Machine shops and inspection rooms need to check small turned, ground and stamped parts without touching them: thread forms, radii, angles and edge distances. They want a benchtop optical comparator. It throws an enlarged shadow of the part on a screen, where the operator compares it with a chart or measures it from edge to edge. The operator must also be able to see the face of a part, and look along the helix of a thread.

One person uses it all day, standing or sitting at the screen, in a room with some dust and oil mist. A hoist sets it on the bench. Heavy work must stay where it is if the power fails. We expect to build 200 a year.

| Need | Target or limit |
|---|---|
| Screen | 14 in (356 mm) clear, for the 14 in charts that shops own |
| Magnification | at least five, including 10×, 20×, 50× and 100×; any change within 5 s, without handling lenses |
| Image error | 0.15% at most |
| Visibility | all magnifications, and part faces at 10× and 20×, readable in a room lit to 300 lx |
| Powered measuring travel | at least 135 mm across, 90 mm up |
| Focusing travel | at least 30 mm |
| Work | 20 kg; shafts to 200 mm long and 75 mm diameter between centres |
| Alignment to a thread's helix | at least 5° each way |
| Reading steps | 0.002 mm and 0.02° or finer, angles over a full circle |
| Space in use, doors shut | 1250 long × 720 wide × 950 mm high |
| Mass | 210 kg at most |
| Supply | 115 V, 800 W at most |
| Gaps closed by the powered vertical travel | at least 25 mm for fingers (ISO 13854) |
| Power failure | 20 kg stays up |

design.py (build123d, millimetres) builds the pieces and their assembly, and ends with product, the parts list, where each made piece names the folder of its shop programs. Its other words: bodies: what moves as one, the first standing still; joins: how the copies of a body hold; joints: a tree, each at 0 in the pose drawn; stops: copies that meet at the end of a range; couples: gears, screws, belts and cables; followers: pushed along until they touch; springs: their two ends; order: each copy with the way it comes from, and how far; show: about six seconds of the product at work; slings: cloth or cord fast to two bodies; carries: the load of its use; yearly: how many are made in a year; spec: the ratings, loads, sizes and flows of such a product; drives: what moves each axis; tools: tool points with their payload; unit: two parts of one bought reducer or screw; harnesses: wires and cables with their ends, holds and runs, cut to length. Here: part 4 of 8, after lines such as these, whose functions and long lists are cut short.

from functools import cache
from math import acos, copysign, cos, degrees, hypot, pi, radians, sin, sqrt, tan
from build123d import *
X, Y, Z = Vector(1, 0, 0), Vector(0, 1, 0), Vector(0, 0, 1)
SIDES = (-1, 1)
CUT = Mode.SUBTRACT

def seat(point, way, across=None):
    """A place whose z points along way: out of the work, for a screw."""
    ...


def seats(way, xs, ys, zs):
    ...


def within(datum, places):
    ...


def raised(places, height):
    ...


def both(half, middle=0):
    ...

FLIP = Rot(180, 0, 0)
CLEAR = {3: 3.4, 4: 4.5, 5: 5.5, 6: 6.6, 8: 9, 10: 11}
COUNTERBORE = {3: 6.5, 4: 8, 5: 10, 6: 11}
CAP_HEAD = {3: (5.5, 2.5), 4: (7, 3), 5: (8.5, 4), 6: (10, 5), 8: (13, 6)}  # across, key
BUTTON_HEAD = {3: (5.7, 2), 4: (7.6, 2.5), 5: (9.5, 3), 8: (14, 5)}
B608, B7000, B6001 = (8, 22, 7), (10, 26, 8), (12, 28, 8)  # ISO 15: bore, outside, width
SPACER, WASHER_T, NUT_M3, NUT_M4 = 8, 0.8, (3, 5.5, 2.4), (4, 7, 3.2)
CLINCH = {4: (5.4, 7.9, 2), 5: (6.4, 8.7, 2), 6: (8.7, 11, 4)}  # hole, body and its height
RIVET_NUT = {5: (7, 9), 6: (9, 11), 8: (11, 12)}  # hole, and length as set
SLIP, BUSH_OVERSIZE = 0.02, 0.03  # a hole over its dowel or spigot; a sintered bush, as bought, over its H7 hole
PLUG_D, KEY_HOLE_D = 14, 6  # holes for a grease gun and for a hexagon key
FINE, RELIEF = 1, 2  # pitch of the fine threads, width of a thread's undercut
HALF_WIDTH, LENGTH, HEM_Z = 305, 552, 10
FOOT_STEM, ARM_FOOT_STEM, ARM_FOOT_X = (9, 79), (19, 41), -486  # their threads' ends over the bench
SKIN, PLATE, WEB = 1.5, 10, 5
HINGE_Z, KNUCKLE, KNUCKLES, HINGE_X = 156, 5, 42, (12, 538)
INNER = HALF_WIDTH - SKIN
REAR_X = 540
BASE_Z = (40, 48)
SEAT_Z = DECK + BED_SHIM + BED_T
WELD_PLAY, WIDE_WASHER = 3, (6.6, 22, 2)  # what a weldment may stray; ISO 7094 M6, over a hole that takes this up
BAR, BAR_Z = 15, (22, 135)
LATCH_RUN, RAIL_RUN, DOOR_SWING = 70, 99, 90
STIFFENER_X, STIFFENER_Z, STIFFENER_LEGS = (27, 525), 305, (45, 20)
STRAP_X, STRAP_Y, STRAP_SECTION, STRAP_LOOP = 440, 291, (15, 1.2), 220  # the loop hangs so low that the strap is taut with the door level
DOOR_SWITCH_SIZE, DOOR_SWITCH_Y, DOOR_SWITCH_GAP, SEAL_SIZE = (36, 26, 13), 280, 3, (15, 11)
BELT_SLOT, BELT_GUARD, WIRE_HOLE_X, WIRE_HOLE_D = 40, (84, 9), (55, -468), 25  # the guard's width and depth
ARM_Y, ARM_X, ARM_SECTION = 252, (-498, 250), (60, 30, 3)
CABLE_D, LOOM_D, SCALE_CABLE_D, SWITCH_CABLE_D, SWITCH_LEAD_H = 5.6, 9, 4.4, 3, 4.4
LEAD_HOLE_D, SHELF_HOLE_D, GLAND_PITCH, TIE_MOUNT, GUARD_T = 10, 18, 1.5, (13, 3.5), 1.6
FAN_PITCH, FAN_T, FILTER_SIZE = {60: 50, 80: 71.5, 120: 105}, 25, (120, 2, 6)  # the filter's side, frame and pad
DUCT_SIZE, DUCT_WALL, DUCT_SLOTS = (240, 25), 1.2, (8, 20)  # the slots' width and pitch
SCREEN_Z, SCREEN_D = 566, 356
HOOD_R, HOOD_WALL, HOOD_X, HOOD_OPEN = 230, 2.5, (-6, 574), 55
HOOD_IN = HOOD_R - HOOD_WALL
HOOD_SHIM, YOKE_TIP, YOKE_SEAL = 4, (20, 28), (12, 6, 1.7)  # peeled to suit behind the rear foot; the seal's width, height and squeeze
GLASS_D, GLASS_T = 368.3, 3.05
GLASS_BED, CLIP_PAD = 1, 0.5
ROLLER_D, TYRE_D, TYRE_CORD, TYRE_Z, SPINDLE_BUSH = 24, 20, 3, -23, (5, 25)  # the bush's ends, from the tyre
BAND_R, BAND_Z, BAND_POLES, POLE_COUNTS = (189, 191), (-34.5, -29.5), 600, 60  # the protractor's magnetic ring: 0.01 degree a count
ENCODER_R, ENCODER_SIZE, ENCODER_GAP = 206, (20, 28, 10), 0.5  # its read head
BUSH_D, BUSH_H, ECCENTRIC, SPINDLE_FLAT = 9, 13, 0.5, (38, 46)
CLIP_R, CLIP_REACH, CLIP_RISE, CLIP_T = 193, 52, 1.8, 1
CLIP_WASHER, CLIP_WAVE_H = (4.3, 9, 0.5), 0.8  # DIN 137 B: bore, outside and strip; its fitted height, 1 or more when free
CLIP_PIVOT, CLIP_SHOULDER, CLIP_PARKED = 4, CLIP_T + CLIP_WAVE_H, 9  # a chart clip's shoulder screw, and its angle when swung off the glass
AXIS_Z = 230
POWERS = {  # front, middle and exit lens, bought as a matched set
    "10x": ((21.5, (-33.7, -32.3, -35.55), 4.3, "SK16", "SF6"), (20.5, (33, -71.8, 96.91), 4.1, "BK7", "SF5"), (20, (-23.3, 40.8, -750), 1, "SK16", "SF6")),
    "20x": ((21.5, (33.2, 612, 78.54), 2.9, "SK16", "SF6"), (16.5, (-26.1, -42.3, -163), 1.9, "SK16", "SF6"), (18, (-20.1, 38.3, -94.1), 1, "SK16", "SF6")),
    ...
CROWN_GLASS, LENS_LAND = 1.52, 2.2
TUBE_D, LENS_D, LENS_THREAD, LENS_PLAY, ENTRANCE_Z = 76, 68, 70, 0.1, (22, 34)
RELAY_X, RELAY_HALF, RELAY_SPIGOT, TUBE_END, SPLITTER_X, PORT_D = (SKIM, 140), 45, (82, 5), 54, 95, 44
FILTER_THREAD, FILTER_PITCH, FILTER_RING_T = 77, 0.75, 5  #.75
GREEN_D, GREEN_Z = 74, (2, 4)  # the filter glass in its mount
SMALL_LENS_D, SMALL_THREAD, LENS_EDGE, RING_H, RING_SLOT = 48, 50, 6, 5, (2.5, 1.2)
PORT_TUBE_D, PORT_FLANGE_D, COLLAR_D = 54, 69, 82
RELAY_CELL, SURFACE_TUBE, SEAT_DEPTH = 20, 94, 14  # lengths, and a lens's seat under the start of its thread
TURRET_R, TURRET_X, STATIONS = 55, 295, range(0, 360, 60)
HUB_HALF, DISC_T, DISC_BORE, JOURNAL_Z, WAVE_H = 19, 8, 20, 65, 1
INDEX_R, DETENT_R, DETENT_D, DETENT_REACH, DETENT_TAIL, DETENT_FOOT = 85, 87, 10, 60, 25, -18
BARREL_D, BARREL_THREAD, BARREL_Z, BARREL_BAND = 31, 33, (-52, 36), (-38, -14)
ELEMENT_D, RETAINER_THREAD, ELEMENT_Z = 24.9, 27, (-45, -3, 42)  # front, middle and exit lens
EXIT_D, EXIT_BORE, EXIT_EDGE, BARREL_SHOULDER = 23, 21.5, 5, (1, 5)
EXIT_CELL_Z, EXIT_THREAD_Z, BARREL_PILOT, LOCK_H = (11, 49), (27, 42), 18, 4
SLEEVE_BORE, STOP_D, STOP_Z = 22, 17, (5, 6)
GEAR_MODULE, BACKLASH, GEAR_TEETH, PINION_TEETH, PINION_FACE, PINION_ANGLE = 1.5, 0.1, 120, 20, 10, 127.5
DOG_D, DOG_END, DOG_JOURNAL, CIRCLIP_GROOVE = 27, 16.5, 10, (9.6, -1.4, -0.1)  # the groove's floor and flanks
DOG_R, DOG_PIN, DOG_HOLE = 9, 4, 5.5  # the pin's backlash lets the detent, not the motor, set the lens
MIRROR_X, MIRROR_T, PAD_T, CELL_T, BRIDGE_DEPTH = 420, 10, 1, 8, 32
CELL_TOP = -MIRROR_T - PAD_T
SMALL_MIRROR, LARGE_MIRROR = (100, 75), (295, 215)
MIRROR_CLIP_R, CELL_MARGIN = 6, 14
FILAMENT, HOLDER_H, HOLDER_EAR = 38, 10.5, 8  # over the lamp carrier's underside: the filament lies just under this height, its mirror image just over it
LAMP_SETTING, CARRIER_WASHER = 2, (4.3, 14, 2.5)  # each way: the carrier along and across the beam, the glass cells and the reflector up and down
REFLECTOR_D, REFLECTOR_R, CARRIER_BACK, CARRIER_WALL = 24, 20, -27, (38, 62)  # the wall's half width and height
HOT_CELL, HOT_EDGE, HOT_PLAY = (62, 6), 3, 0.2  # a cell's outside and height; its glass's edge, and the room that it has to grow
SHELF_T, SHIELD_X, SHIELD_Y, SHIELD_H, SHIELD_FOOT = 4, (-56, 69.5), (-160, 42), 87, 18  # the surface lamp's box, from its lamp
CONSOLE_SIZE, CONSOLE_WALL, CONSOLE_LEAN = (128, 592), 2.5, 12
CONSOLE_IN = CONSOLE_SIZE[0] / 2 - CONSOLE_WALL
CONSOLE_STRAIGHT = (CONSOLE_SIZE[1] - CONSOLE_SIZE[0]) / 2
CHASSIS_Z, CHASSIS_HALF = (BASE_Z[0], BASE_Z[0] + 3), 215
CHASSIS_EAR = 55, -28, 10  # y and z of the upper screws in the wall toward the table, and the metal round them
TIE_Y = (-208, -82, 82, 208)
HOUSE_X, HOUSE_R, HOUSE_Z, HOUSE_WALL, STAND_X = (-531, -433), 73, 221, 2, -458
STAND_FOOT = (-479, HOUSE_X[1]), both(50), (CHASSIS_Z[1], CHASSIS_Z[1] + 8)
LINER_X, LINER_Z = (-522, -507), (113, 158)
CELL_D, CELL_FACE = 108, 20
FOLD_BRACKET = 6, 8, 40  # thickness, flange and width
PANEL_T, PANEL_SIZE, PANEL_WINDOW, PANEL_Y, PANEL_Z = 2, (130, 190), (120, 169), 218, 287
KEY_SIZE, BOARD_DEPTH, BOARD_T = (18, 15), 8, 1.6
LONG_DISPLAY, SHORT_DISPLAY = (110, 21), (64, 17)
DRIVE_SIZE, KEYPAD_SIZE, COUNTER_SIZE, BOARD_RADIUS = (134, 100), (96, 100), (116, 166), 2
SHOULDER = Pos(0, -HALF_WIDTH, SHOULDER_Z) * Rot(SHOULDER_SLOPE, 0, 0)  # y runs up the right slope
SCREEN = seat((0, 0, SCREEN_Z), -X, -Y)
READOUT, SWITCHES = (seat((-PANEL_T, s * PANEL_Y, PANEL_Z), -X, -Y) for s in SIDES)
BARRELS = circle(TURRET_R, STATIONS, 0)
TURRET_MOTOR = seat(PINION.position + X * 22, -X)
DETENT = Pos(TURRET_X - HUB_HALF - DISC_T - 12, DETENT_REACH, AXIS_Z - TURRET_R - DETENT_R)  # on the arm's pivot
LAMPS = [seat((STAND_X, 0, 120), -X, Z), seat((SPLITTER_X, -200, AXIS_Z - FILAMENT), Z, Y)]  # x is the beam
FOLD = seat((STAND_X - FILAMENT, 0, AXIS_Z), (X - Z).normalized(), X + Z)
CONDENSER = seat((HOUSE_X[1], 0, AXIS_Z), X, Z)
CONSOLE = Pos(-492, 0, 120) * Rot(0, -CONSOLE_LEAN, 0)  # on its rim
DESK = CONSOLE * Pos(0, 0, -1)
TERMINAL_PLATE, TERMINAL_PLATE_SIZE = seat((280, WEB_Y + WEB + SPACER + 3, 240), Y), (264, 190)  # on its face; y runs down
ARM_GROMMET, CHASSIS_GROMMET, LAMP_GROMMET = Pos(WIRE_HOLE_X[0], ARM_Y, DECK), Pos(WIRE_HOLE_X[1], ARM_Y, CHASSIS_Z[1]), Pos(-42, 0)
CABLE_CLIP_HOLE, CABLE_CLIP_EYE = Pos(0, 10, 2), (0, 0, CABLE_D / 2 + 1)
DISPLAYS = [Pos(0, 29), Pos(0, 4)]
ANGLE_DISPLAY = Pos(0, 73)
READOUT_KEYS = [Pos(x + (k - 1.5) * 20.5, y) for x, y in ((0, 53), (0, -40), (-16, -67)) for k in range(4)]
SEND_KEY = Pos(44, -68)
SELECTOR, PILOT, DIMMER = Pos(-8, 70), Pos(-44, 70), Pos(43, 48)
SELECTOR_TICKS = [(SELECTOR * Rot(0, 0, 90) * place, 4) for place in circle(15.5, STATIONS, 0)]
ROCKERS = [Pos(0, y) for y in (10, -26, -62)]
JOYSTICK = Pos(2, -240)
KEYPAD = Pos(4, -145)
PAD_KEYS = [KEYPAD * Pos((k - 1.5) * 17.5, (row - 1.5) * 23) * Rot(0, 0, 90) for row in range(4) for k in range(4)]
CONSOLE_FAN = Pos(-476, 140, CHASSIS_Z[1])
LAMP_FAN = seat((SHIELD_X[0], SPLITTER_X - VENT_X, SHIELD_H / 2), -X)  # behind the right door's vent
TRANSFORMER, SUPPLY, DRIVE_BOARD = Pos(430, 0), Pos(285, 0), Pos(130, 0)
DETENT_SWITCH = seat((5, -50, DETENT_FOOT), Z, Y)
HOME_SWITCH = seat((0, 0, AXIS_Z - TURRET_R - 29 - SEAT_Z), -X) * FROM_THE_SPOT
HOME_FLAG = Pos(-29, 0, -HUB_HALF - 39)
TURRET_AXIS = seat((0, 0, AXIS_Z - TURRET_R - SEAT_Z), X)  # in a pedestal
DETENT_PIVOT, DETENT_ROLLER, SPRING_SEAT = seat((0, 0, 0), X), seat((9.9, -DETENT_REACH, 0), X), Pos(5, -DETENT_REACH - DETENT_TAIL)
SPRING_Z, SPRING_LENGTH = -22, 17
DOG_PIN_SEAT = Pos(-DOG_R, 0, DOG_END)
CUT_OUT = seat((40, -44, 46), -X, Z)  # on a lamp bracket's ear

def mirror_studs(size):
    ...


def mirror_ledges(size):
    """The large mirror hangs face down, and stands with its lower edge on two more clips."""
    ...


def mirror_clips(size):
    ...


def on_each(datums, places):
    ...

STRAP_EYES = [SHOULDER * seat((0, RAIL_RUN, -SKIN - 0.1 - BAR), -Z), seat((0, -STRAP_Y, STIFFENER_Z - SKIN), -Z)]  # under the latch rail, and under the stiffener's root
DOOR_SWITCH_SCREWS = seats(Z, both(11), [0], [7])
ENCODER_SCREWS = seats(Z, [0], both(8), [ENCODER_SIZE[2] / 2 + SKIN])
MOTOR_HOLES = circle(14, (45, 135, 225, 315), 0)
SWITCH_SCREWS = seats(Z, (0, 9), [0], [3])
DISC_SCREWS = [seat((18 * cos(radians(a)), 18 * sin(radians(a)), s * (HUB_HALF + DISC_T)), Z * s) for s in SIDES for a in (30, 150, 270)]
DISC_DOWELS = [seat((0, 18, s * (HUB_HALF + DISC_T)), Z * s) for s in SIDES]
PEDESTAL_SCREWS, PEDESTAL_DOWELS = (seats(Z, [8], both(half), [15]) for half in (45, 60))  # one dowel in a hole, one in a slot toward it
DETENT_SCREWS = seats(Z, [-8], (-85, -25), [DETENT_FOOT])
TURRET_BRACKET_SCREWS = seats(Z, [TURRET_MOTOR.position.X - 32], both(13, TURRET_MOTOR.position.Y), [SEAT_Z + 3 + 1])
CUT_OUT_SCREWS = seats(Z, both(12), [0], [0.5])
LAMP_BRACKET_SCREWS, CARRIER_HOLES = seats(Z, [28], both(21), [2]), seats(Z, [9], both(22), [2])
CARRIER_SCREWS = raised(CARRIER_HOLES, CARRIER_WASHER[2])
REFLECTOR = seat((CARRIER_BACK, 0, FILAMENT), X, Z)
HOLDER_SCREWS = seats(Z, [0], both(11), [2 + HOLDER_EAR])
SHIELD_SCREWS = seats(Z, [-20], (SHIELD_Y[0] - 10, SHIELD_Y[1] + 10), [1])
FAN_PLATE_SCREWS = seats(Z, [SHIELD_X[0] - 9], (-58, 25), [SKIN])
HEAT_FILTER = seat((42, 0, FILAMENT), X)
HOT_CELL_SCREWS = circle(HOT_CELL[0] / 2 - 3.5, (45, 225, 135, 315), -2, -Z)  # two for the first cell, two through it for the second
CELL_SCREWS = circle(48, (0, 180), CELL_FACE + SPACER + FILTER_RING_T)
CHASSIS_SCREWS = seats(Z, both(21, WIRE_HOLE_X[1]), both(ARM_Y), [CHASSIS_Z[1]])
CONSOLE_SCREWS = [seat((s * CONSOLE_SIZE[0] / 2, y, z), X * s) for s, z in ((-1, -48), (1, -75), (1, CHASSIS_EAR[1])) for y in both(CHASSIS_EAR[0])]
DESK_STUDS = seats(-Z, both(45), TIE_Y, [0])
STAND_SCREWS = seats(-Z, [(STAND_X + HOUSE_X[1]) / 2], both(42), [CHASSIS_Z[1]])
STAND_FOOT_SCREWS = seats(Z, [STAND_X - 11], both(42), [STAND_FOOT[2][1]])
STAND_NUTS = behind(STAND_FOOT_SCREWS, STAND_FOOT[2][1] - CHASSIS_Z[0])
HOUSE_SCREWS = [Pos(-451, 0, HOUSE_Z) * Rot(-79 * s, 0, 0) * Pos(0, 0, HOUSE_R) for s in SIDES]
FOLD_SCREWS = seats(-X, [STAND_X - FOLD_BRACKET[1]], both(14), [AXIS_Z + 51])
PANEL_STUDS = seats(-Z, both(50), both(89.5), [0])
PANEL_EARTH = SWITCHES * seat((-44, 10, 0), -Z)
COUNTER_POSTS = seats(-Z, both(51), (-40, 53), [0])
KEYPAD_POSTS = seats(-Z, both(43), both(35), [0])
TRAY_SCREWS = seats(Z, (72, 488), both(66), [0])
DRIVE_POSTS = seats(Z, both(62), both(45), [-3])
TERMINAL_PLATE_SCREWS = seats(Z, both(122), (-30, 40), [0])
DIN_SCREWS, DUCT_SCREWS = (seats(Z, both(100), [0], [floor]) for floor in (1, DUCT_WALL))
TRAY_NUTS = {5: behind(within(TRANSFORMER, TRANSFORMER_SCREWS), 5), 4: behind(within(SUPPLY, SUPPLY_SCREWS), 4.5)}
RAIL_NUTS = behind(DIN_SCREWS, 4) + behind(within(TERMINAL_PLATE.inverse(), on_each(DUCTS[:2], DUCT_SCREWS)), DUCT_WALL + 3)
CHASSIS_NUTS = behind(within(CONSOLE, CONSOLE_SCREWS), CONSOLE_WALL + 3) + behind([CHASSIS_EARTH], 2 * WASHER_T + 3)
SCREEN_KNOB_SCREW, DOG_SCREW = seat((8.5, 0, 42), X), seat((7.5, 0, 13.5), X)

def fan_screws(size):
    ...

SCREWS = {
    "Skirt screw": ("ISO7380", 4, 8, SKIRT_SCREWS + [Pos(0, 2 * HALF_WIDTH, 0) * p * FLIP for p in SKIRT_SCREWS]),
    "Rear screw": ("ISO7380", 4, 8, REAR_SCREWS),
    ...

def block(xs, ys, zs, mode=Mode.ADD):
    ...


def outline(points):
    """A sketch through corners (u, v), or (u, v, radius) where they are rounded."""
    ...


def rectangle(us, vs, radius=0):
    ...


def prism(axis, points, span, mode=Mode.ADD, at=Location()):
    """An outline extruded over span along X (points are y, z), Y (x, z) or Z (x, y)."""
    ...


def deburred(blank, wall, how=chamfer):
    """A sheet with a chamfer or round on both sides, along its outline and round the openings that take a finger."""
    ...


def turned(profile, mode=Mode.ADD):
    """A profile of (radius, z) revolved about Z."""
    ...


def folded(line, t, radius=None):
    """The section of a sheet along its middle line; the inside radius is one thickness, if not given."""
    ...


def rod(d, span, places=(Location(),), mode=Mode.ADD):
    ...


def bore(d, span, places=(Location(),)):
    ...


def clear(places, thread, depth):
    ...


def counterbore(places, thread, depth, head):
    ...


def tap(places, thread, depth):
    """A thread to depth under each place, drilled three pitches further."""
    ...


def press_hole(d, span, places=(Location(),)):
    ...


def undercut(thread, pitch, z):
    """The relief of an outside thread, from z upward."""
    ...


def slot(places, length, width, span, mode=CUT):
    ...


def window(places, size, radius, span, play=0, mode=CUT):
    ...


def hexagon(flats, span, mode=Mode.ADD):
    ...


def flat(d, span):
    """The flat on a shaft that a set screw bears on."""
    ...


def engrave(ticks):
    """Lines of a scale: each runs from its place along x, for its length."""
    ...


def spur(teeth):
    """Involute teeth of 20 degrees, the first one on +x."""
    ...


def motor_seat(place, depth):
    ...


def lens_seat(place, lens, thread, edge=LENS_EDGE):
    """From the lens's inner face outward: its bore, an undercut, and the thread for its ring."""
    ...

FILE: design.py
def make_index_plate():
    span = (-HUB_HALF - DISC_T, -HUB_HALF)
    apex = DETENT_R - DETENT_D / 2 / sin(radians(60))
    with BuildPart() as part:
        rod(2 * INDEX_R, span)
        for angle in STATIONS:
            prism("Z", [(apex, 0, 3.5), (apex + 8, -8 * tan(radians(60))), (apex + 8, 8 * tan(radians(60)))], span, CUT, at=Rot(0, 0, angle))
        bore(DISC_BORE, span)
        bore(BARREL_THREAD, span, BARRELS)
        press_hole(6, (0, 40), [HOME_FLAG])
        bore(4 + SLIP, (0, -DISC_T), DISC_DOWELS)
        clear(DISC_SCREWS, 4, DISC_T)
    return part.part


def make_turret_gear():
    span = (HUB_HALF, HUB_HALF + DISC_T)
    with BuildPart() as part:
        extrude(Pos(0, 0, HUB_HALF) * spur(GEAR_TEETH), DISC_T, dir=Z)
        bore(DISC_BORE, span)
        bore(BARREL_D, span, BARRELS)
        bore(4 + SLIP, (0, -DISC_T), DISC_DOWELS)
        clear(DISC_SCREWS, 4, DISC_T)
    return part.part


def make_pinion():  # one turn a station; it runs on the drive dog, whose pin has play in it
    with BuildPart() as part:
        extrude(spur(PINION_TEETH), PINION_FACE, dir=Z)
        bore(DOG_JOURNAL, (0, PINION_FACE))
        bore(DOG_HOLE, (0, -DOG_END), [DOG_PIN_SEAT])
    return part.part


def make_drive_dog():
    (groove, *flanks), journal, shoulder = CIRCLIP_GROOVE, DOG_JOURNAL / 2 - 0.02, PINION_FACE + 0.1
    with BuildPart() as part:
        turned([(3, -3), (journal - 0.5, -3), (journal, -2.5), (journal, shoulder), (DOG_D / 2, shoulder, 0.5), (DOG_D / 2, DOG_END), (3, DOG_END)])
        turned(rectangle((groove / 2, journal), flanks), CUT)
        press_hole(DOG_PIN, (0, -DOG_END), [DOG_PIN_SEAT])
        bore(3, both(7.5), [DOG_SCREW])
    return part.part


def make_lens_barrel():  # screwed through the index plate to the common focus, then locked
    (nose, end), (front, rear) = BARREL_Z, BARREL_BAND
    inside, body, crest = SLEEVE_BORE / 2, BARREL_D / 2 - 0.025, BARREL_THREAD / 2
    with BuildPart() as part:
        turned([(inside, nose), (body, nose, 0.5), (body, front - 1), (crest, front), (crest, rear), (body, rear + 1), (body, end - 0.5), (body - 0.5, end), (inside, end)])
        bore(ELEMENT_D + LENS_PLAY, (nose, BARREL_SHOULDER[0]))
        lens_seat(Pos(0, 0, ELEMENT_Z[0] + LENS_EDGE) * FLIP, ELEMENT_D, RETAINER_THREAD)
        lens_seat(Pos(0, 0, BARREL_SHOULDER[1]), ELEMENT_D, RETAINER_THREAD, BARREL_PILOT)
    return part.part


def make_exit_cell():  # screwed in or out by up to 3 to trim its barrel's power, 0.5 to 1.3% a turn, then locked
    (nose, end), (front, rear) = EXIT_CELL_Z, EXIT_THREAD_Z
    inside, pilot, crest, rim = EXIT_BORE / 2, (ELEMENT_D + LENS_PLAY) / 2 - 0.02, RETAINER_THREAD / 2, rear + RELIEF
    with BuildPart() as part:
        turned([(inside, nose), (pilot - 0.5, nose), (pilot, nose + 0.5), (pilot, front - 1), (crest, front), (crest, rim), (16, rim), (16, end, 0.5), (inside, end)])
        undercut(RETAINER_THREAD, FINE, rear)
        bore(EXIT_D + LENS_PLAY, (ELEMENT_Z[2], end))
    return part.part


def lock_ring(thread, outside, height):
    """Threaded inside, and knurled."""
    with BuildPart() as part:
        turned([(thread / 2, 0), (outside / 2, 0, 0.5), (outside / 2, height, 0.5), (thread / 2, height)])
    return part.part


def make_barrel_lock_ring():
    return lock_ring(BARREL_THREAD, 42, RING_H)


def make_cell_lock_ring():
    return lock_ring(RETAINER_THREAD, 34, LOCK_H)


def make_stop_sleeve():  # spaces front and middle lens, and holds the stop between them
    with BuildPart() as part:
        turned(rectangle((SLEEVE_BORE / 2, ELEMENT_D / 2), (0, ELEMENT_Z[1] - ELEMENT_Z[0] - LENS_EDGE)))
        turned(rectangle((STOP_D / 2, SLEEVE_BORE / 2), STOP_Z))
    return part.part


def make_pedestal():  # housing seat 6001
    top = TURRET_AXIS.position.Z + 21
    with BuildPart() as part:
        prism("X", [(-68, 0), (68, 0), (68, 15, 2), (33, 15, 6.5), (21, top, 15), (-21, top, 15), (-33, 15, 6.5), (-68, 15, 2)], (0, 16))
        bore(B6001[1], (0, B6001[2]), [TURRET_AXIS])  # a push fit, so that the wave washer can preload the pair
        bore(B6001[1] - 6, (0, 16), [TURRET_AXIS])
        clear(PEDESTAL_SCREWS, 6, 15)
        bore(6 + SLIP, (0, -15), PEDESTAL_DOWELS[:1])
        slot([PEDESTAL_DOWELS[1] * Rot(0, 0, 90)], 8, 6 + SLIP, (-15, 0))
        tap(within(HOME_SWITCH, SWITCH_SCREWS), 3, 12)
    return part.part


def make_detent_block():
    low, tail = SEAT_Z - DETENT.position.Z, -DETENT_REACH - DETENT_TAIL
    with BuildPart() as part:
        block((-16, 12), (tail - 10, 12), (low, DETENT_FOOT))
        block((-16, 0), both(12), (low, 10))
        tap([DETENT_PIVOT], 5, 16)
        bore(7.5, (SPRING_Z, DETENT_FOOT), [SPRING_SEAT])
        clear(DETENT_SCREWS, 5, -low)
        tap(within(DETENT_SWITCH, SWITCH_SCREWS), 3, 12)
    return part.part


def make_detent_arm():
    tail = -DETENT_REACH - DETENT_TAIL
    with BuildPart() as part:
        prism("X", rectangle((tail - 8, 8), both(8), 4), (0.1, 9.9))
        bore(BUSH_D, (0, 10), [DETENT_PIVOT])
        tap([DETENT_ROLLER], 3, 10)
        bore(7.5, (-8, SPRING_Z + SPRING_LENGTH), [SPRING_SEAT])
    return part.part


def make_turret_bracket():  # slotted to set the gears' mesh
    x, y, z = TURRET_MOTOR.position
    with BuildPart() as part:
        prism("Y", folded([(x - 42, SEAT_Z + 1.5), (x - 1.5, SEAT_Z + 1.5), (x - 1.5, z + 19)], 3), both(21, y))
        motor_seat(TURRET_MOTOR, 3)
        slot([place * Rot(0, 0, 90) for place in TURRET_BRACKET_SCREWS], 8, CLEAR[5], (-4, 0))
    return part.part


def mirror_cell(size):
    span = (CELL_TOP - CELL_T, CELL_TOP)
    with BuildPart() as part:
        prism("Z", rectangle((-size[0] / 2 - CELL_MARGIN * bool(mirror_ledges(size)), size[0] / 2), both(size[1] / 2 + CELL_MARGIN), 6), span)
        window([Location()], (size[0] * 0.6 - 25, size[1] - 45), 10, span)
        tap(mirror_studs(size), 6, CELL_T)
        tap(mirror_clips(size), 4, CELL_T)
    return part.part


def make_small_mirror_cell():
    return mirror_cell(SMALL_MIRROR)


def make_large_mirror_cell():
    return mirror_cell(LARGE_MIRROR)


def make_mirror_clip():
    with BuildPart() as part:
        turned([(CLEAR[4] / 2, 0), (MIRROR_CLIP_R, 0), (MIRROR_CLIP_R, -CELL_TOP), (9.5, -CELL_TOP), (9.5, 3 - CELL_TOP), (CLEAR[4] / 2, 3 - CELL_TOP)])
    return part.part


# Lamps and console

def make_lamp_carrier():  # shifted under its washers to centre and focus the filament; its wall and wing shade the wires behind them
    (half, top), wall = CARRIER_WALL, CARRIER_BACK - 1
    with BuildPart() as part:
        prism("Y", folded([(18, 1), (wall, 1), (wall, top)], 2), both(30))
        prism("Z", folded([(wall, half), (wall, -half), (0, -half)], 2), (20, top))
        block((wall - 1, wall + 8), both(8), (0, 16), CUT)  # the holder's leads pass here
        bore(4 + 2 * LAMP_SETTING, (0, -2), CARRIER_HOLES)
        slot([REFLECTOR], CLEAR[3] + 2 * LAMP_SETTING, CLEAR[3], (-2, 0))
        clear(HOLDER_SCREWS, 3, 10)
    return part.part


def make_lamp_bracket():  # slotted to set the collector to the filament's height
    with BuildPart() as part:
        prism("Y", folded([(21, 1), (41, 1), (41, FILAMENT + 28)], 2), both(30))
        prism("X", [(-56, 26, 3), (0, 26), (0, FILAMENT + 28), (-56, FILAMENT + 28, 3)], both(1, 41))  # the thermal cut-out's ear
        clear(within(CUT_OUT, CUT_OUT_SCREWS), 3, 3)
        bore(PORT_D - 2, (0, -2), [HEAT_FILTER])
        clear(LAMP_BRACKET_SCREWS, 4, 2)
        slot([seat(place.position, -X, Z) for place in within(HEAT_FILTER, HOT_CELL_SCREWS)], CLEAR[3] + 2 * LAMP_SETTING, CLEAR[3], (-2, 0))
    return part.part


def make_glass_cell():  # a wave spring holds its heat filter or collector against the lip
    (outside, height), rim, depth = HOT_CELL, SMALL_LENS_D / 2 + HOT_PLAY, HOT_EDGE + WAVE_H
    with BuildPart() as part:
        turned([(rim, 0), (outside / 2, 0, 0.5), (outside / 2, height, 0.5), (PORT_D / 2, height), (PORT_D / 2, depth), (rim, depth)])
        tap(HOT_CELL_SCREWS[:2], 3, height + 2)
        clear(HOT_CELL_SCREWS[2:], 3, height + 2)
    return part.part


def make_lamp_shield():  # keeps the surface lamp's stray light off the screen, and leads its air to the fan
    near, far = SHIELD_Y
    with BuildPart() as part:
        prism("X", folded([(near - SHIELD_FOOT, 0.5), (near, 0.5), (near, SHIELD_H), (far, SHIELD_H), (far, 0.5), (far + SHIELD_FOOT, 0.5)], 1), SHIELD_X)
        clear(SHIELD_SCREWS, 4, 1)
    return part.part


def make_fan_plate():  # shuts the lamp shield's outer end
    wall = SHIELD_X[0] + SKIN / 2
    with BuildPart() as part:
        prism("Y", folded([(SHIELD_X[0] - SHIELD_FOOT, SKIN / 2), (wall, SKIN / 2), (wall, SHIELD_H - 1)], SKIN), (SHIELD_Y[0] + 1, SHIELD_Y[1] - 1))
        bore(74, (0, -SKIN), [LAMP_FAN])
        clear(within(LAMP_FAN, fan_screws(80)), 3, FAN_T + SKIN)
        clear(FAN_PLATE_SCREWS, 4, SKIN)
    return part.part


def make_tube_collar():  # shuts the web's hole round the surface tube
    with BuildPart() as part:
        rod(COLLAR_D, (0, 3))
        bore(PORT_TUBE_D - 1.5, (0, 3))  # stretched over the tube
        block(both(COLLAR_D), (-COLLAR_D, -FILAMENT), (0, 3), CUT)
    return part.part


def console_wall_blank():
    along = [Rot(0, 0, 90)]
    level = CONSOLE.inverse()
    with BuildPart() as notches:  # over the arms
        for s in SIDES:
            near = s * (ARM_Y - ARM_SECTION[0] / 2 - 1)
            prism("Z", [(0, near), (90, near), (90, s * (CONSOLE_STRAIGHT + 90 * tan(radians(56)))), (0, s * CONSOLE_STRAIGHT)], (-150, 0))
        prism("Z", rectangle((-600, -350), both(400)), (BASE_Z[0] + 1, 200), CUT, at=level)
    with BuildPart() as part:
        slot(along, CONSOLE_SIZE[1], CONSOLE_SIZE[0], (-140, 0), Mode.ADD)
        slot(along, CONSOLE_SIZE[1] - 2 * CONSOLE_WALL, 2 * CONSOLE_IN, (-140, 0))
        prism("Z", rectangle((-600, -350), both(400)), (-60, HEM_Z), CUT, at=level)
        add(notches.part, mode=CUT)
        clear(CONSOLE_SCREWS, 4, CONSOLE_WALL)
    return part.part


def make_console_wall():
    return deburred(console_wall_blank(), CONSOLE_WALL, fillet)


def make_console_tie():
    with BuildPart() as part:
        block(both(CONSOLE_IN), both(7.5), (-3, 0))
        bore(CLEAR[3], (0, 3), within(Pos(0, -TIE_Y[0]), DESK_STUDS))
    return part.part


def console_chassis_blank():  # it shuts the console from below, so that the fan's air leaves past the lamp
    def wall_x(across, z):
        return CONSOLE.position.X + across / cos(radians(CONSOLE_LEAN)) + (CONSOLE.position.Z - z) * tan(radians(CONSOLE_LEAN))

    floor, top, half = sum(CHASSIS_Z) / 2, CHASSIS_Z[0] + 28, CONSOLE_IN - 1.5
    middle, (ear_y, ear_z, land) = wall_x(0, floor), CHASSIS_EAR
    with BuildPart() as ends:
        slot([Pos(middle, 0) * Rot(0, 0, 90)], 2 * (CONSOLE_STRAIGHT + CONSOLE_IN - 1), 2 * (CONSOLE_IN - 1), CHASSIS_Z, Mode.ADD)
        block(both(CONSOLE_IN, middle), both(CHASSIS_HALF + 4), CHASSIS_Z, CUT)
    with BuildPart() as part:
        prism("Y", folded([(wall_x(across, z), z) for across, z in ((-half, top), (-half, floor), (half, floor), (half, top))], 3), both(CHASSIS_HALF))
        block(both(half - 6, middle), both(CONSOLE_STRAIGHT), CHASSIS_Z)
        add(ends.part)
        for y in both(ear_y):  # they stay the wall beside the lamp stand
            prism("X", rectangle(both(land, y), (ear_z - 50, ear_z + land), 3), (CONSOLE_IN - 3, CONSOLE_IN), at=CONSOLE)
        bore(WIRE_HOLE_D, (0, -3), [CHASSIS_GROMMET])
        clear(CHASSIS_SCREWS, 5, 3)
        bore(COUNTERBORE[6] + 1, (0, 3), STAND_SCREWS)
        bore(CLINCH[6][0], (0, -3), STAND_NUTS)
        bore(CLINCH[4][0], (0, -3), CHASSIS_NUTS)
        for y, length in ((4.5, 56), (13.5, 49), (22.5, 33)):
            slot(within(CONSOLE_FAN, seats(Z, [0], both(y), [0])), length, 6, (-3, 0))
        tap(within(CONSOLE_FAN, fan_screws(60)), 3, 30)
    return part.part


def make_console_chassis():
    return deburred(console_chassis_blank(), CHASSIS_Z[1] - CHASSIS_Z[0])


def make_console_panel():
    span = (-PANEL_T, 0)
    with BuildPart() as part:
        slot([Rot(0, 0, 90)], CONSOLE_SIZE[1] - 2 * CONSOLE_WALL - 0.8, 2 * CONSOLE_IN - 0.8, span, Mode.ADD)
        prism("Z", rectangle((-35.5, 80), both(62), 3), span, CUT)
        window(PAD_KEYS, KEY_SIZE, 1.2, span, play=0.5)
        bore(36.5, span, [JOYSTICK])
        clear(within(DESK.inverse(), SCREWS["Joystick screw"][3]), 3, 6)
        bore(3, (0, PANEL_T), DESK_STUDS)
        bore(4.2, (0, PANEL_T), within(KEYPAD, KEYPAD_POSTS))
    return part.part


def arch(radius, low, span, mode=Mode.ADD):
    """The lamp house's section: upright sides under a half circle."""
    with BuildSketch() as sketch:
        with BuildLine():
            Polyline((-radius, HOUSE_Z), (-radius, low), (radius, low), (radius, HOUSE_Z))
            ThreePointArc((radius, HOUSE_Z), (0, HOUSE_Z + radius), (-radius, HOUSE_Z))
        make_face()
    extrude(Plane.YZ.offset(span[0]) * sketch.sketch, span[1] - span[0], dir=X, mode=mode)


def desk_z(x):
    return DESK.position.Z + (x - DESK.position.X) * tan(radians(CONSOLE_LEAN))


def make_lamp_house():
    with BuildPart() as part:
        arch(HOUSE_R, 100, HOUSE_X)
        arch(HOUSE_R - HOUSE_WALL, 100, HOUSE_X, CUT)
        prism("Z", rectangle(both(100), both(100)), (-60, 0.3), CUT, at=DESK)
        bore(CLEAR[4], (1, -HOUSE_WALL - 1), HOUSE_SCREWS)
        slot(seats(Y, [STAND_X - 35], [HOUSE_R], range(146, HOUSE_Z, 8)), 50, 4, (-HOUSE_WALL, 0))  # the lamp's air leaves here
    return part.part


def make_lamp_house_front():
    with BuildPart() as part:
        arch(HOUSE_R - HOUSE_WALL, desk_z(HOUSE_X[0] + HOUSE_WALL) + 0.3, (HOUSE_X[0], HOUSE_X[0] + HOUSE_WALL))
    return part.part


def make_lamp_house_liner():  # takes the lamp's radiation; the fan's air rises between it and the front
    (face, end), side = LINER_X, HOUSE_R - HOUSE_WALL - 0.5
    with BuildPart() as part:
        prism("Z", folded([(end, -side), (face, -side), (face, side), (end, side)], 1), (117, 142))
        prism("X", rectangle(both(side - 4), LINER_Z, 2), both(0.5, face))
    return part.part


def make_stand_foot():  # screwed under the lamp stand on the bench, and to the chassis from above
    xs, ys, (low, top) = STAND_FOOT
    with BuildPart() as part:
        prism("Z", rectangle(xs, (ys[0] - 4, ys[1] + 4), 4), (low, top))
        clear(STAND_SCREWS + STAND_FOOT_SCREWS, 6, top - low)
    return part.part


def make_lamp_stand():
    span = (STAND_X, HOUSE_X[1])
    with BuildPart() as part:
        arch(HOUSE_R - HOUSE_WALL, round(desk_z(HOUSE_X[1]) + 1), span)
        block(span, STAND_FOOT[1], (STAND_FOOT[2][1], AXIS_Z))
        fillet(part.edges().filter_by(Axis.X).group_by(Axis.Z)[1].sort_by(Axis.Y)[1:3], 8.5)
        bore(TUBE_D, (0, -30), [CONDENSER])
        tap(STAND_SCREWS, 6, 22)
        tap(HOUSE_SCREWS + within(LAMPS[0], LAMP_BRACKET_SCREWS), 4, 12)
        tap(within(LAMPS[0], CARRIER_SCREWS), 4, 14)
        tap(FOLD_SCREWS, 4, 18)
        bore(12, (-10, -15), within(LAMPS[0], HOLDER_SCREWS))  # room for the nuts as the carrier is set
        tap(within(CONDENSER, CELL_SCREWS), 4, 47)
    return part.part


def make_fold_bracket():  # its sole and the mirror's seat are milled in one pass
    (thickness, flange, width), top = FOLD_BRACKET, AXIS_Z + 57
    face, back = ((FOLD * Pos(-30, 0, -3 - depth)).position for depth in (0, thickness))
    heel = STAND_X - flange
    with BuildPart() as part:
        prism("Y", [(face.X, face.Z), (STAND_X, face.Z + STAND_X - face.X), (STAND_X, top), (heel, top), (heel, back.Z + heel - back.X, 8.5), (back.X, back.Z)], both(width / 2))
        clear(FOLD_SCREWS, 4, flange)
    return part.part


def make_condenser_cell():
    pilot = TUBE_D / 2 - 0.03
    with BuildPart() as part:
        turned([(32, -8), (pilot - 1, -8), (pilot, -7), (pilot, 0), (43, 0), (43, 6), (CELL_D / 2, 6, 1), (CELL_D / 2, CELL_FACE, 1), (32, CELL_FACE)])
        lens_seat(Pos(0, 0, CELL_FACE - SEAT_DEPTH), LENS_D, LENS_THREAD)
        clear(CELL_SCREWS, 4, 30)
    return part.part


def make_filter_mount():  # from its shoulder
    crest, inside = FILTER_THREAD / 2, GREEN_D / 2 - 1.5
    with BuildPart() as part:
        turned([(inside, -FILTER_RING_T), (crest - 0.5, -FILTER_RING_T), (crest, 0.5 - FILTER_RING_T), (crest, 0), (crest + 2, 0), (crest + 2, 5, 0.5), (inside, 5)])
        undercut(FILTER_THREAD, FILTER_PITCH, -RELIEF)
        bore(GREEN_D + 2 * HOT_PLAY, (GREEN_Z[0], 5))
    return part.part


def make_filter_ring():  # the green filter screws in, and stays in for measuring, except at 10x
    with BuildPart() as part:
        turned([(FILTER_THREAD / 2, 0), (CELL_D / 2, 0, 0.5), (CELL_D / 2, FILTER_RING_T, 0.5), (FILTER_THREAD / 2, FILTER_RING_T)])
        clear(within(Pos(0, 0, -CELL_FACE - SPACER), CELL_SCREWS), 4, FILTER_RING_T)
    return part.part


# Panels and boards

def front_panel():
    window([Location()], PANEL_SIZE, 4, (-PANEL_T, 0), mode=Mode.ADD)
    bore(3, (0, PANEL_T), PANEL_STUDS)


def make_readout_panel():
    span = (-PANEL_T, 0)
    with BuildPart() as part:
        front_panel()
        window(DISPLAYS, LONG_DISPLAY, 1.2, span, play=0.5)
        window([ANGLE_DISPLAY], SHORT_DISPLAY, 1.2, span, play=0.5)
        window(READOUT_KEYS, KEY_SIZE, 1.2, span, play=0.5)
        bore(22.5, span, [SEND_KEY])
        bore(4.2, (0, PANEL_T), COUNTER_POSTS)
    return part.part


def make_switch_panel():
    span = (-PANEL_T, 0)
    with BuildPart() as part:
        front_panel()
        window(ROCKERS, (19.2, 12.9), 0.2, span)
        bore(10.2, span, [SELECTOR, DIMMER, PILOT])
        engrave(SELECTOR_TICKS)
        bore(4, (0, PANEL_T), [SWITCHES.inverse() * PANEL_EARTH])
    return part.part


def make_tray():
    with BuildPart() as part:
        prism("Z", rectangle((62, 498), both(74), 5), (-3, 0))
        clear(TRAY_SCREWS, 4, 3)
        for thread, places in TRAY_NUTS.items():
            bore(CLINCH[thread][0], (0, -3), places)
        bore(4.2, (0, 3), within(DRIVE_BOARD, DRIVE_POSTS))
    return part.part


def make_terminal_plate():
    with BuildPart() as part:
        window([Location()], TERMINAL_PLATE_SIZE, 5, (-3, 0), mode=Mode.ADD)
        clear(TERMINAL_PLATE_SCREWS, 4, 3)
        bore(CLINCH[4][0], (0, -3), RAIL_NUTS)
    return part.part


def board(size, posts, keys=()):
    with BuildPart() as part:
        window([Location()], size, BOARD_RADIUS, (0, BOARD_T), mode=Mode.ADD)
        bore(3.2, both(10), posts)
        if keys:
            bore(1.8, both(10), on_each(keys, seats(Z, [0], both(4.5), [0])))  # for the keys' pegs
    return part.part


def make_counter_board():
    return board(COUNTER_SIZE, COUNTER_POSTS, READOUT_KEYS + [SEND_KEY])


def make_keypad_board():
    return board(KEYPAD_SIZE, KEYPAD_POSTS, within(KEYPAD.inverse(), PAD_KEYS))


def make_drive_board():
    return board(DRIVE_SIZE, DRIVE_POSTS)


# Bought parts

@cache
def make_screw(standard, thread, length):
    lead = min(0.12 * thread, 0.6)
    shank = [(0, -length), (thread / 2 - lead, -length), (thread / 2, lead - length), (thread / 2, 0)]
    with BuildPart() as part:
        if standard == "ISO4762":
            (head, key), top = CAP_HEAD[thread], thread
            turned(shank + [(head / 2, 0), (head / 2, 0.9 * top), (head / 2 - 0.09 * top, top), (0, top)])
        elif standard == "ISO7380":
            (head, key), top = BUTTON_HEAD[thread], 0.55 * thread
            turned(shank + [(head / 2, 0), (head / 2, 0.15 * top), (0.41 * head, 0.7 * top, 0.5 * thread), (0.23 * head, top), (0, top)])
        else:
            key, top = thread / 2, 0
            turned(shank + [(0, 0)])
        hexagon(key, (top - 0.4 * thread, top), CUT)
    return part.part


def screws(name):
    return [place * make_screw(*SCREWS[name][:3]) for place in SCREWS[name][3]]


@cache
def make_nut(thread, flats, height):
    with BuildPart() as part:
        hexagon(flats, (0, height))
        bore(thread, (0, height))
    return part.part


@cache
def make_sleeve(inside, outside, height):
    with BuildPart() as part:
        turned(rectangle((inside / 2, outside / 2), (0, height)))
    return part.part


@cache
def make_pin(d, length):
    with BuildPart() as part:
        rod(d, (0, length))
        chamfer(part.edges().filter_by(GeomType.CIRCLE), d / 10)
    return part.part


@cache
def make_locking_nut():
    """ISO 7040 M6."""
    with BuildPart() as part:
        add(make_nut(6, 10, 5.2))
        turned([(3, 5.2), (4.7, 5.2), (4, 7), (3, 7)])
    return part.part


@cache
def make_clip_washer():
    """A wave washer at its fitted height: its troughs lie on the clip, its crest under the screw's head."""
    inside, outside, strip = CLIP_WASHER
    low, high = strip / 2, CLIP_WAVE_H - strip / 2
    with BuildPart() as part:
        prism("X", folded([(-5, low), (-3, low), (-1, high), (1, high), (3, low), (5, low)], strip, 4), both(5))
        rod(outside, (0, CLIP_WAVE_H), mode=Mode.INTERSECT)
        bore(inside, (0, CLIP_WAVE_H))
    return part.part


@cache
def make_clip_pivot():
    """A shoulder screw, from its shoulder."""
    top = CLIP_SHOULDER + 2.5
    with BuildPart() as part:
        turned([(0, -5), (1.5, -5), (1.5, 0), (CLIP_PIVOT / 2, 0), (CLIP_PIVOT / 2, CLIP_SHOULDER), (4, CLIP_SHOULDER), (4, top, 0.8), (0, top)])
        hexagon(2, (top - 1.5, top), CUT)
    return part.part

@cache
def make_hole_plug():
    r = PLUG_D / 2
    with BuildPart() as part:
        turned([(0, 0), (r - 1, 0), (r - 1, -2.5), (r, -2.5), (r + 0.3, -2), (r, -2), (r, 0), (r + 1.5, 0), (r + 1, 1), (0, 1)])
    return part.part


def make_circlip():
    """DIN 471, for a shaft of 10, as it sits in its groove."""
    eyes = seats(Z, [6.4], both(2), [0])
    with BuildPart() as part:
        rod(12.4, (0, 1), [Pos(-0.4, 0)])
        rod(3.3, (0, 1), eyes)
        bore(CIRCLIP_GROOVE[0], (0, 1))
        bore(1.5, (0, 1), eyes)
        block((0, DOG_JOURNAL), both(0.5), (0, 1), CUT)
    return part.part


def make_inner_ring(size):  # a bearing is two plain rings, without its balls
    return make_sleeve(size[0], size[0] + 0.32 * (size[1] - size[0]), size[2])


def make_outer_ring(size):
    return make_sleeve(size[0] + 0.32 * (size[1] - size[0]) + 0.1, size[1], size[2])


@cache
def make_shoulder_screw():
    """ISO 7379, 6 x 10, from its shoulder."""
    with BuildPart() as part:
        turned([(0, -9.5), (2.5, -9.5), (2.5, 0), (2.99, 0), (2.99, 10), (5, 10), (5, 14.5), (0, 14.5)])
        hexagon(3, (12, 14.5), CUT)
    return part.part


@cache
def make_nipple():
    """DIN 3405, funnel type."""
    with BuildPart() as part:
        hexagon(7, (0, 3))
        rod(6, (-5, 0))
        turned([(0, -5), (1, -5), (1, 1.5), (2.5, 3), (0, 3)], CUT)
    return part.part


def make_clip_button():
    crown = 2.8
    with BuildPart() as head:
        with Locations((0, 0, CLIP_RISE - crown)):
            Sphere(crown)
        split(bisect_by=Plane.XY)
    with BuildPart() as part:
        rod(3, (0, -CLIP_T))
        add([head.part, Pos(0, 0, -CLIP_T) * FLIP * head.part])
    return part.part


def make_follower_stud():
    with BuildPart() as part:
        turned([(0, -9), (1.5, -9), (1.5, 0), (3.4, 0), (3.4, 0.9), (2, 0.9), (2, 8.1), (3.4, 8.1), (3.4, 9), (0, 9)])
        hexagon(2, (7, 9), CUT)
    return part.part


def make_foot():
    neck, top = FOOT_STEM
    with BuildPart() as part:
        turned([(0, 0), (22, 0), (22, 4), (9, neck), (5, neck), (5, top), (0, top)])
        hexagon(5, (top - 5, top), CUT)
    return part.part


def make_arm_foot():
    neck, top = ARM_FOOT_STEM
    with BuildPart() as part:
        turned([(0, 0), (15, 0), (15, 4), (8, neck - 7), (4, neck - 7), (4, top), (0, top)])
        hexagon(13, (neck - 7, neck))
    return part.part


def make_eye_bolt():
    with BuildPart() as part:
        turned([(0, -20), (5, -20), (5, 0), (10, 0), (9, 5), (0, 7)])
        with Locations(seat((0, 0, 21), Y)):
            Torus(15, 4)
    return part.part


def make_hinge_leaf(up):
    """One leaf of a piano hinge about x; the lower one carries the pin."""
    half = (HINGE_X[1] - HINGE_X[0]) / 2
    step, s = 2 * half / KNUCKLES, 1 if up else -1
    starts = [-half + k * step for k in range(up, KNUCKLES, 2)]
    with BuildPart() as part:
        block(both(half), (SKIN, SKIN + 0.9), (s * (KNUCKLE / 2 + 0.3), s * 13))
        with Locations(*[(x + step / 2, SKIN + 0.45, s * 2) for x in starts]):
            Box(step - 0.4, 0.9, 4)
        rod(KNUCKLE, (0.2, step - 0.2), seats(X, starts, [0], [0]))
        rod(2.4 if up else 2.3, both(half), [seat((0, 0, 0), X)], CUT if up else Mode.ADD)
    return part.part


def make_latch_body():
    with BuildPart() as part:
        turned([(5, -14), (8, -14), (8, 0), (11, 0), (10, 5, 1.5), (6.5, 5), (6.5, 1), (5, 1)])
    return part.part


def make_latch_plug():
    cam = -SKIN - BAR - 0.2
    with BuildPart() as part:
        turned([(0, cam), (6, cam), (6, -14.05), (4.95, -14.05), (4.95, 1.05), (6.4, 1.05), (6.4, 8, 1.5), (0, 8)])
        block(both(3.5), both(3.5), (cam - 2, cam))
        block(both(0.7), both(4), (4, 8), CUT)
        bore(4, (cam - 2, cam + 8))
    return part.part


def make_latch_cam():
    with BuildPart() as part:
        prism("Z", rectangle(both(9), (-9, 32), 6), (-2, 0))
        block(both(3.5), both(3.5), (-2, 0), CUT)
    return part.part


def tie_bridge():
    block(both(3), both(2), (1.2, TIE_MOUNT[1]))
    block(both(1.8), both(2), (1.2, TIE_MOUNT[1] - 1), CUT)


@cache
def make_tie_mount():
    with BuildPart() as part:
        window([Location()], (TIE_MOUNT[0], TIE_MOUNT[0]), 1.5, (0, 1.2), mode=Mode.ADD)
        tie_bridge()
    return part.part


@cache
def make_edge_clip():
    """Grips a web's edge, and carries a cable across it."""
    with BuildPart() as part:
        prism("Y", rectangle(both(WEB / 2 + 2), (-9, 1.2), 1), both(5))
        block(both(WEB / 2), both(5), (-9, 0), CUT)
        tie_bridge()
    return part.part


@cache
def make_duct():
    """A slotted wiring duct along x, without its cover."""
    (length, side), (gap, pitch) = DUCT_SIZE, DUCT_SLOTS
    with BuildPart() as part:
        block(both(length / 2), both(side / 2), (0, side))
        block(both(length / 2), both(side / 2 - DUCT_WALL), (DUCT_WALL, side), CUT)
        slot([seat((x, 0, side), Y, Z) for x in range(pitch - length // 2, length // 2, pitch)], 2 * side - 6, gap, both(side))
        clear(DUCT_SCREWS, 4, DUCT_WALL)
    return part.part


@cache
def make_duct_cover():
    length, side = DUCT_SIZE
    with BuildPart() as part:
        block(both(length / 2), both(side / 2 + DUCT_WALL), (side - 3, side + DUCT_WALL))
        block(both(length / 2), both(side / 2), (0, side), CUT)
    return part.part


def make_grommet(hole, wall):
    """Lines a hole in a wall under z = 0."""
    r = hole / 2
    with BuildPart() as part:
        turned([(r - 1.2, -wall - 1.5), (r, -wall - 1.5), (r + 0.6, -wall), (r, -wall), (r, 0), (r + 2, 0), (r + 2, 1.5, 0.7), (r - 1.2, 1.5, 1)])
    return part.part


def make_arm_plug():
    width, height, wall = ARM_SECTION
    with BuildPart() as part:
        window([Location()], (width, height), wall + 1, (0, 4), mode=Mode.ADD)
        window([Location()], (width, height), 1, (-12, 0), -2 * wall, Mode.ADD)
        window([Location()], (width, height), 1, (-12, 1), -2 * wall - 4)
    return part.part


def make_light_seal():
    """Sponge strip, as it sits between latch rail, hood and door."""
    run, (width, depth) = RAIL_RUN + BAR / 2, SEAL_SIZE
    with BuildPart() as part:
        prism("X", rectangle((run, run + width), (-SKIN - depth, -SKIN)), both((REAR_X - PLATE) / 2), at=SHOULDER)
        bore(2 * HOOD_R, both(LENGTH), [SCREEN])
    return part.part


def make_saddle_seal():
    """Sponge strip, as it sits between an end plate's saddle and the hood."""
    with BuildPart() as part:
        revolve(Rot(0, 0, -149) * (Plane.XZ * outline(rectangle((HOOD_R, HOOD_R + WELD_PLAY), (-PLATE, 0)))), Axis.Z, 118)
    return part.part


def make_yoke_seal():
    """Sponge collar on the lifting yoke's neck, before the hood squeezes it; from the hood's axis."""
    (width, height, squeeze), along = YOKE_SEAL, [seat((0, 0, 0), X)]
    with BuildPart() as part:
        block(*[both(side / 2 + width) for side in YOKE_TIP], (0, HOOD_R))
        block(*[both(side / 2) for side in YOKE_TIP], (0, HOOD_R), CUT)
        rod(2 * (HOOD_IN + squeeze), both(HOOD_R), along, Mode.INTERSECT)
        bore(2 * (HOOD_IN + squeeze - height), both(HOOD_R), along)
    return part.part


def make_check_strap():
    width, t = STRAP_SECTION
    upper, lower = raised(STRAP_EYES, t / 2)
    tail, knee, end = ((place * Pos(0, y)).position for place, y in ((upper, -7), (upper, 13), (lower, 8)))
    edge = STIFFENER_LEGS[0] + 10 - INNER
    with BuildPart() as part:
        prism("X", folded([(tail.Y, tail.Z), (knee.Y, knee.Z), (knee.Y, STRAP_LOOP), (edge, STRAP_LOOP), (edge, end.Z), (end.Y, end.Z)], t, 8), both(width / 2))
        bore(CLEAR[4], (0, t), STRAP_EYES)
    return part.part


@cache
def make_door_switch():
    """The switch and its magnet have the same housing."""
    with BuildPart() as part:
        window([Location()], DOOR_SWITCH_SIZE, 3, (0, DOOR_SWITCH_SIZE[2]), mode=Mode.ADD)
        chamfer(part.edges().group_by(Axis.Z)[-1], 1)
        counterbore(DOOR_SWITCH_SCREWS, 4, 7, 6)
    return part.part


@cache
def make_clinch_nut(thread):
    *across, height = CLINCH[thread]
    inside, shank, body = (d / 2 for d in (thread, *across))
    with BuildPart() as part:
        turned([(inside, -0.9), (shank, -0.9), (shank, 0), (body, 0), (body, height), (inside, height)])
    return part.part


@cache
def make_rivet_nut(thread):
    """As set in an arm's wall. Its small head, which sinks into the hole's edge, is left off"""
    (hole, length), wall, r = RIVET_NUT[thread], ARM_SECTION[2], thread / 2
    with BuildPart() as part:
        rod(hole, (0, -length))
        rod(hole + 2, (-wall, -wall - 1))
        turned([(0, 0), (r + 0.3, 0), (r + 0.3, -wall - 1), (r, -wall - 1), (r, -length), (0, -length)], CUT)
    return part.part


def make_gland(thread, cable):
    flats, dome, height = {12: (15, 16.7, 22), 16: (19, 21.2, 25)}[thread]
    with BuildPart() as part:
        turned([(0, -8), (thread / 2, -8), (thread / 2, 5.5), (dome / 2, 5.5), (dome / 2, height - 6), (thread / 2, height), (0, height)])
        hexagon(flats, (0, 3.5))
        bore(cable, (-8, height))
    return part.part


def make_strain_relief(cable):
    r = cable / 2 + 3
    with BuildPart() as part:
        turned([(cable / 2, -7), (r - 0.5, -7), (r + 0.5, -SKIN), (r, -SKIN), (r, 0), (r + 1.5, 0), (r + 1.5, 2, 1), (cable / 2, 2)])
    return part.part


def make_cable_clip():
    """A P-clip round a cable along x."""
    eye = [seat(CABLE_CLIP_EYE, X)]
    with BuildPart() as part:
        block(both(5), (0, 15), (0, 2))
        rod(CABLE_D + 2, both(5), eye)
        bore(CABLE_D, both(5), eye)
        clear([CABLE_CLIP_HOLE], 4, 2)
    return part.part


def make_glazing_tape():
    edge, under = GLASS_D / 2, -GLASS_T - GLASS_BED
    with BuildPart() as part:
        turned([(SCREEN_D / 2, -GLASS_T), (edge, -GLASS_T), (edge, 0), (edge + GLASS_BED, 0), (edge + GLASS_BED, under), (SCREEN_D / 2, under)])
    return part.part


def make_screen_glass():
    with BuildPart() as part:
        rod(GLASS_D, (-GLASS_T, 0))
        block(both(SCREEN_D / 2), both(0.15), (-0.1, 0), CUT)
        block(both(0.15), both(SCREEN_D / 2), (-0.1, 0), CUT)
    return part.part


@cache
def make_lens(d, edge, face, front, back):
    """A lens with a flat land round each face, standing on its lower land. A radius counts upward to its centre; None is a flat face."""
    r = face / 2

    def surface(z, radius):
        if radius is None:
            return Line((0, z), (r, z))
        return TangentArc((0, z - radius + copysign(sqrt(radius ** 2 - r ** 2), radius)), (r, z), tangent=(1, 0))

    lower, upper = surface(0, front), surface(edge, back)
    with BuildPart() as part:
        with BuildSketch(Plane.XZ):
            with BuildLine():
                add([lower, upper])
                Polyline((r, 0), (d / 2, 0), (d / 2, edge), (r, edge))
                Line(upper @ 0, lower @ 0)
            make_face()
        revolve(axis=Axis.Z)
    return part.part


def make_condenser(d, edge, focal, curved=2):
    radius = curved * (CROWN_GLASS - 1) * focal
    return make_lens(d, edge, d - 2 * LENS_LAND, radius if curved == 2 else None, -radius)


def make_doublet(d, edge, lens):  # its two glasses, and the ring round a small one, are drawn as one
    face, (front, _, back), *_ = lens
    return make_lens(d, edge, face, front, back)


def make_front_lens(power):
    return make_doublet(ELEMENT_D, LENS_EDGE, POWERS[power][0])


def make_middle_lens(power):
    return make_doublet(ELEMENT_D, BARREL_SHOULDER[0] - ELEMENT_Z[1], POWERS[power][1])


def make_exit_lens(power):
    return make_doublet(EXIT_D, EXIT_EDGE, POWERS[power][2])


def make_cut_out():
    """A disc thermostat on its flange, with two tabs."""
    with BuildPart() as part:
        rod(16, (0, 11))
        slot([Location()], 31, 8, (0, 0.5), Mode.ADD)
        clear(CUT_OUT_SCREWS, 3, 0.5)
        for y in both(5):
            block(both(2.4), both(0.4, y), (11, 18))
    return part.part


def make_glass_plate(size, thickness):
    with BuildPart() as part:
        block(both(size[0] / 2), both(size[1] / 2), (-thickness, 0))
    return part.part


def make_tyre():
    with BuildPart() as part:
        Torus((TYRE_D - TYRE_CORD) / 2, TYRE_CORD / 2)
    return part.part


def make_encoder():
    (depth, length, height), face = ENCODER_SIZE, BAND_R[1] + ENCODER_GAP - ENCODER_R
    with BuildPart() as part:
        prism("Z", rectangle((face, face + depth), both(length / 2), 1.5), both(height / 2))
        bore(3, (0, -6.5), ENCODER_SCREWS)
    return part.part


def make_shaft(d, span, flat_from):
    with BuildPart() as part:
        rod(d, span)
        flat(d, (flat_from, span[1]))
    return part.part


@cache
def make_gearmotor():
    with BuildPart() as part:
        turned([(0, -88), (17.5, -88, 2), (17.5, -32), (18, -32), (18, 0), (11, 0), (11, 2), (3.05, 2), (3.05, -15), (0, -15)])
        bore(3, (0, -7.5), MOTOR_HOLES)
    return part.part
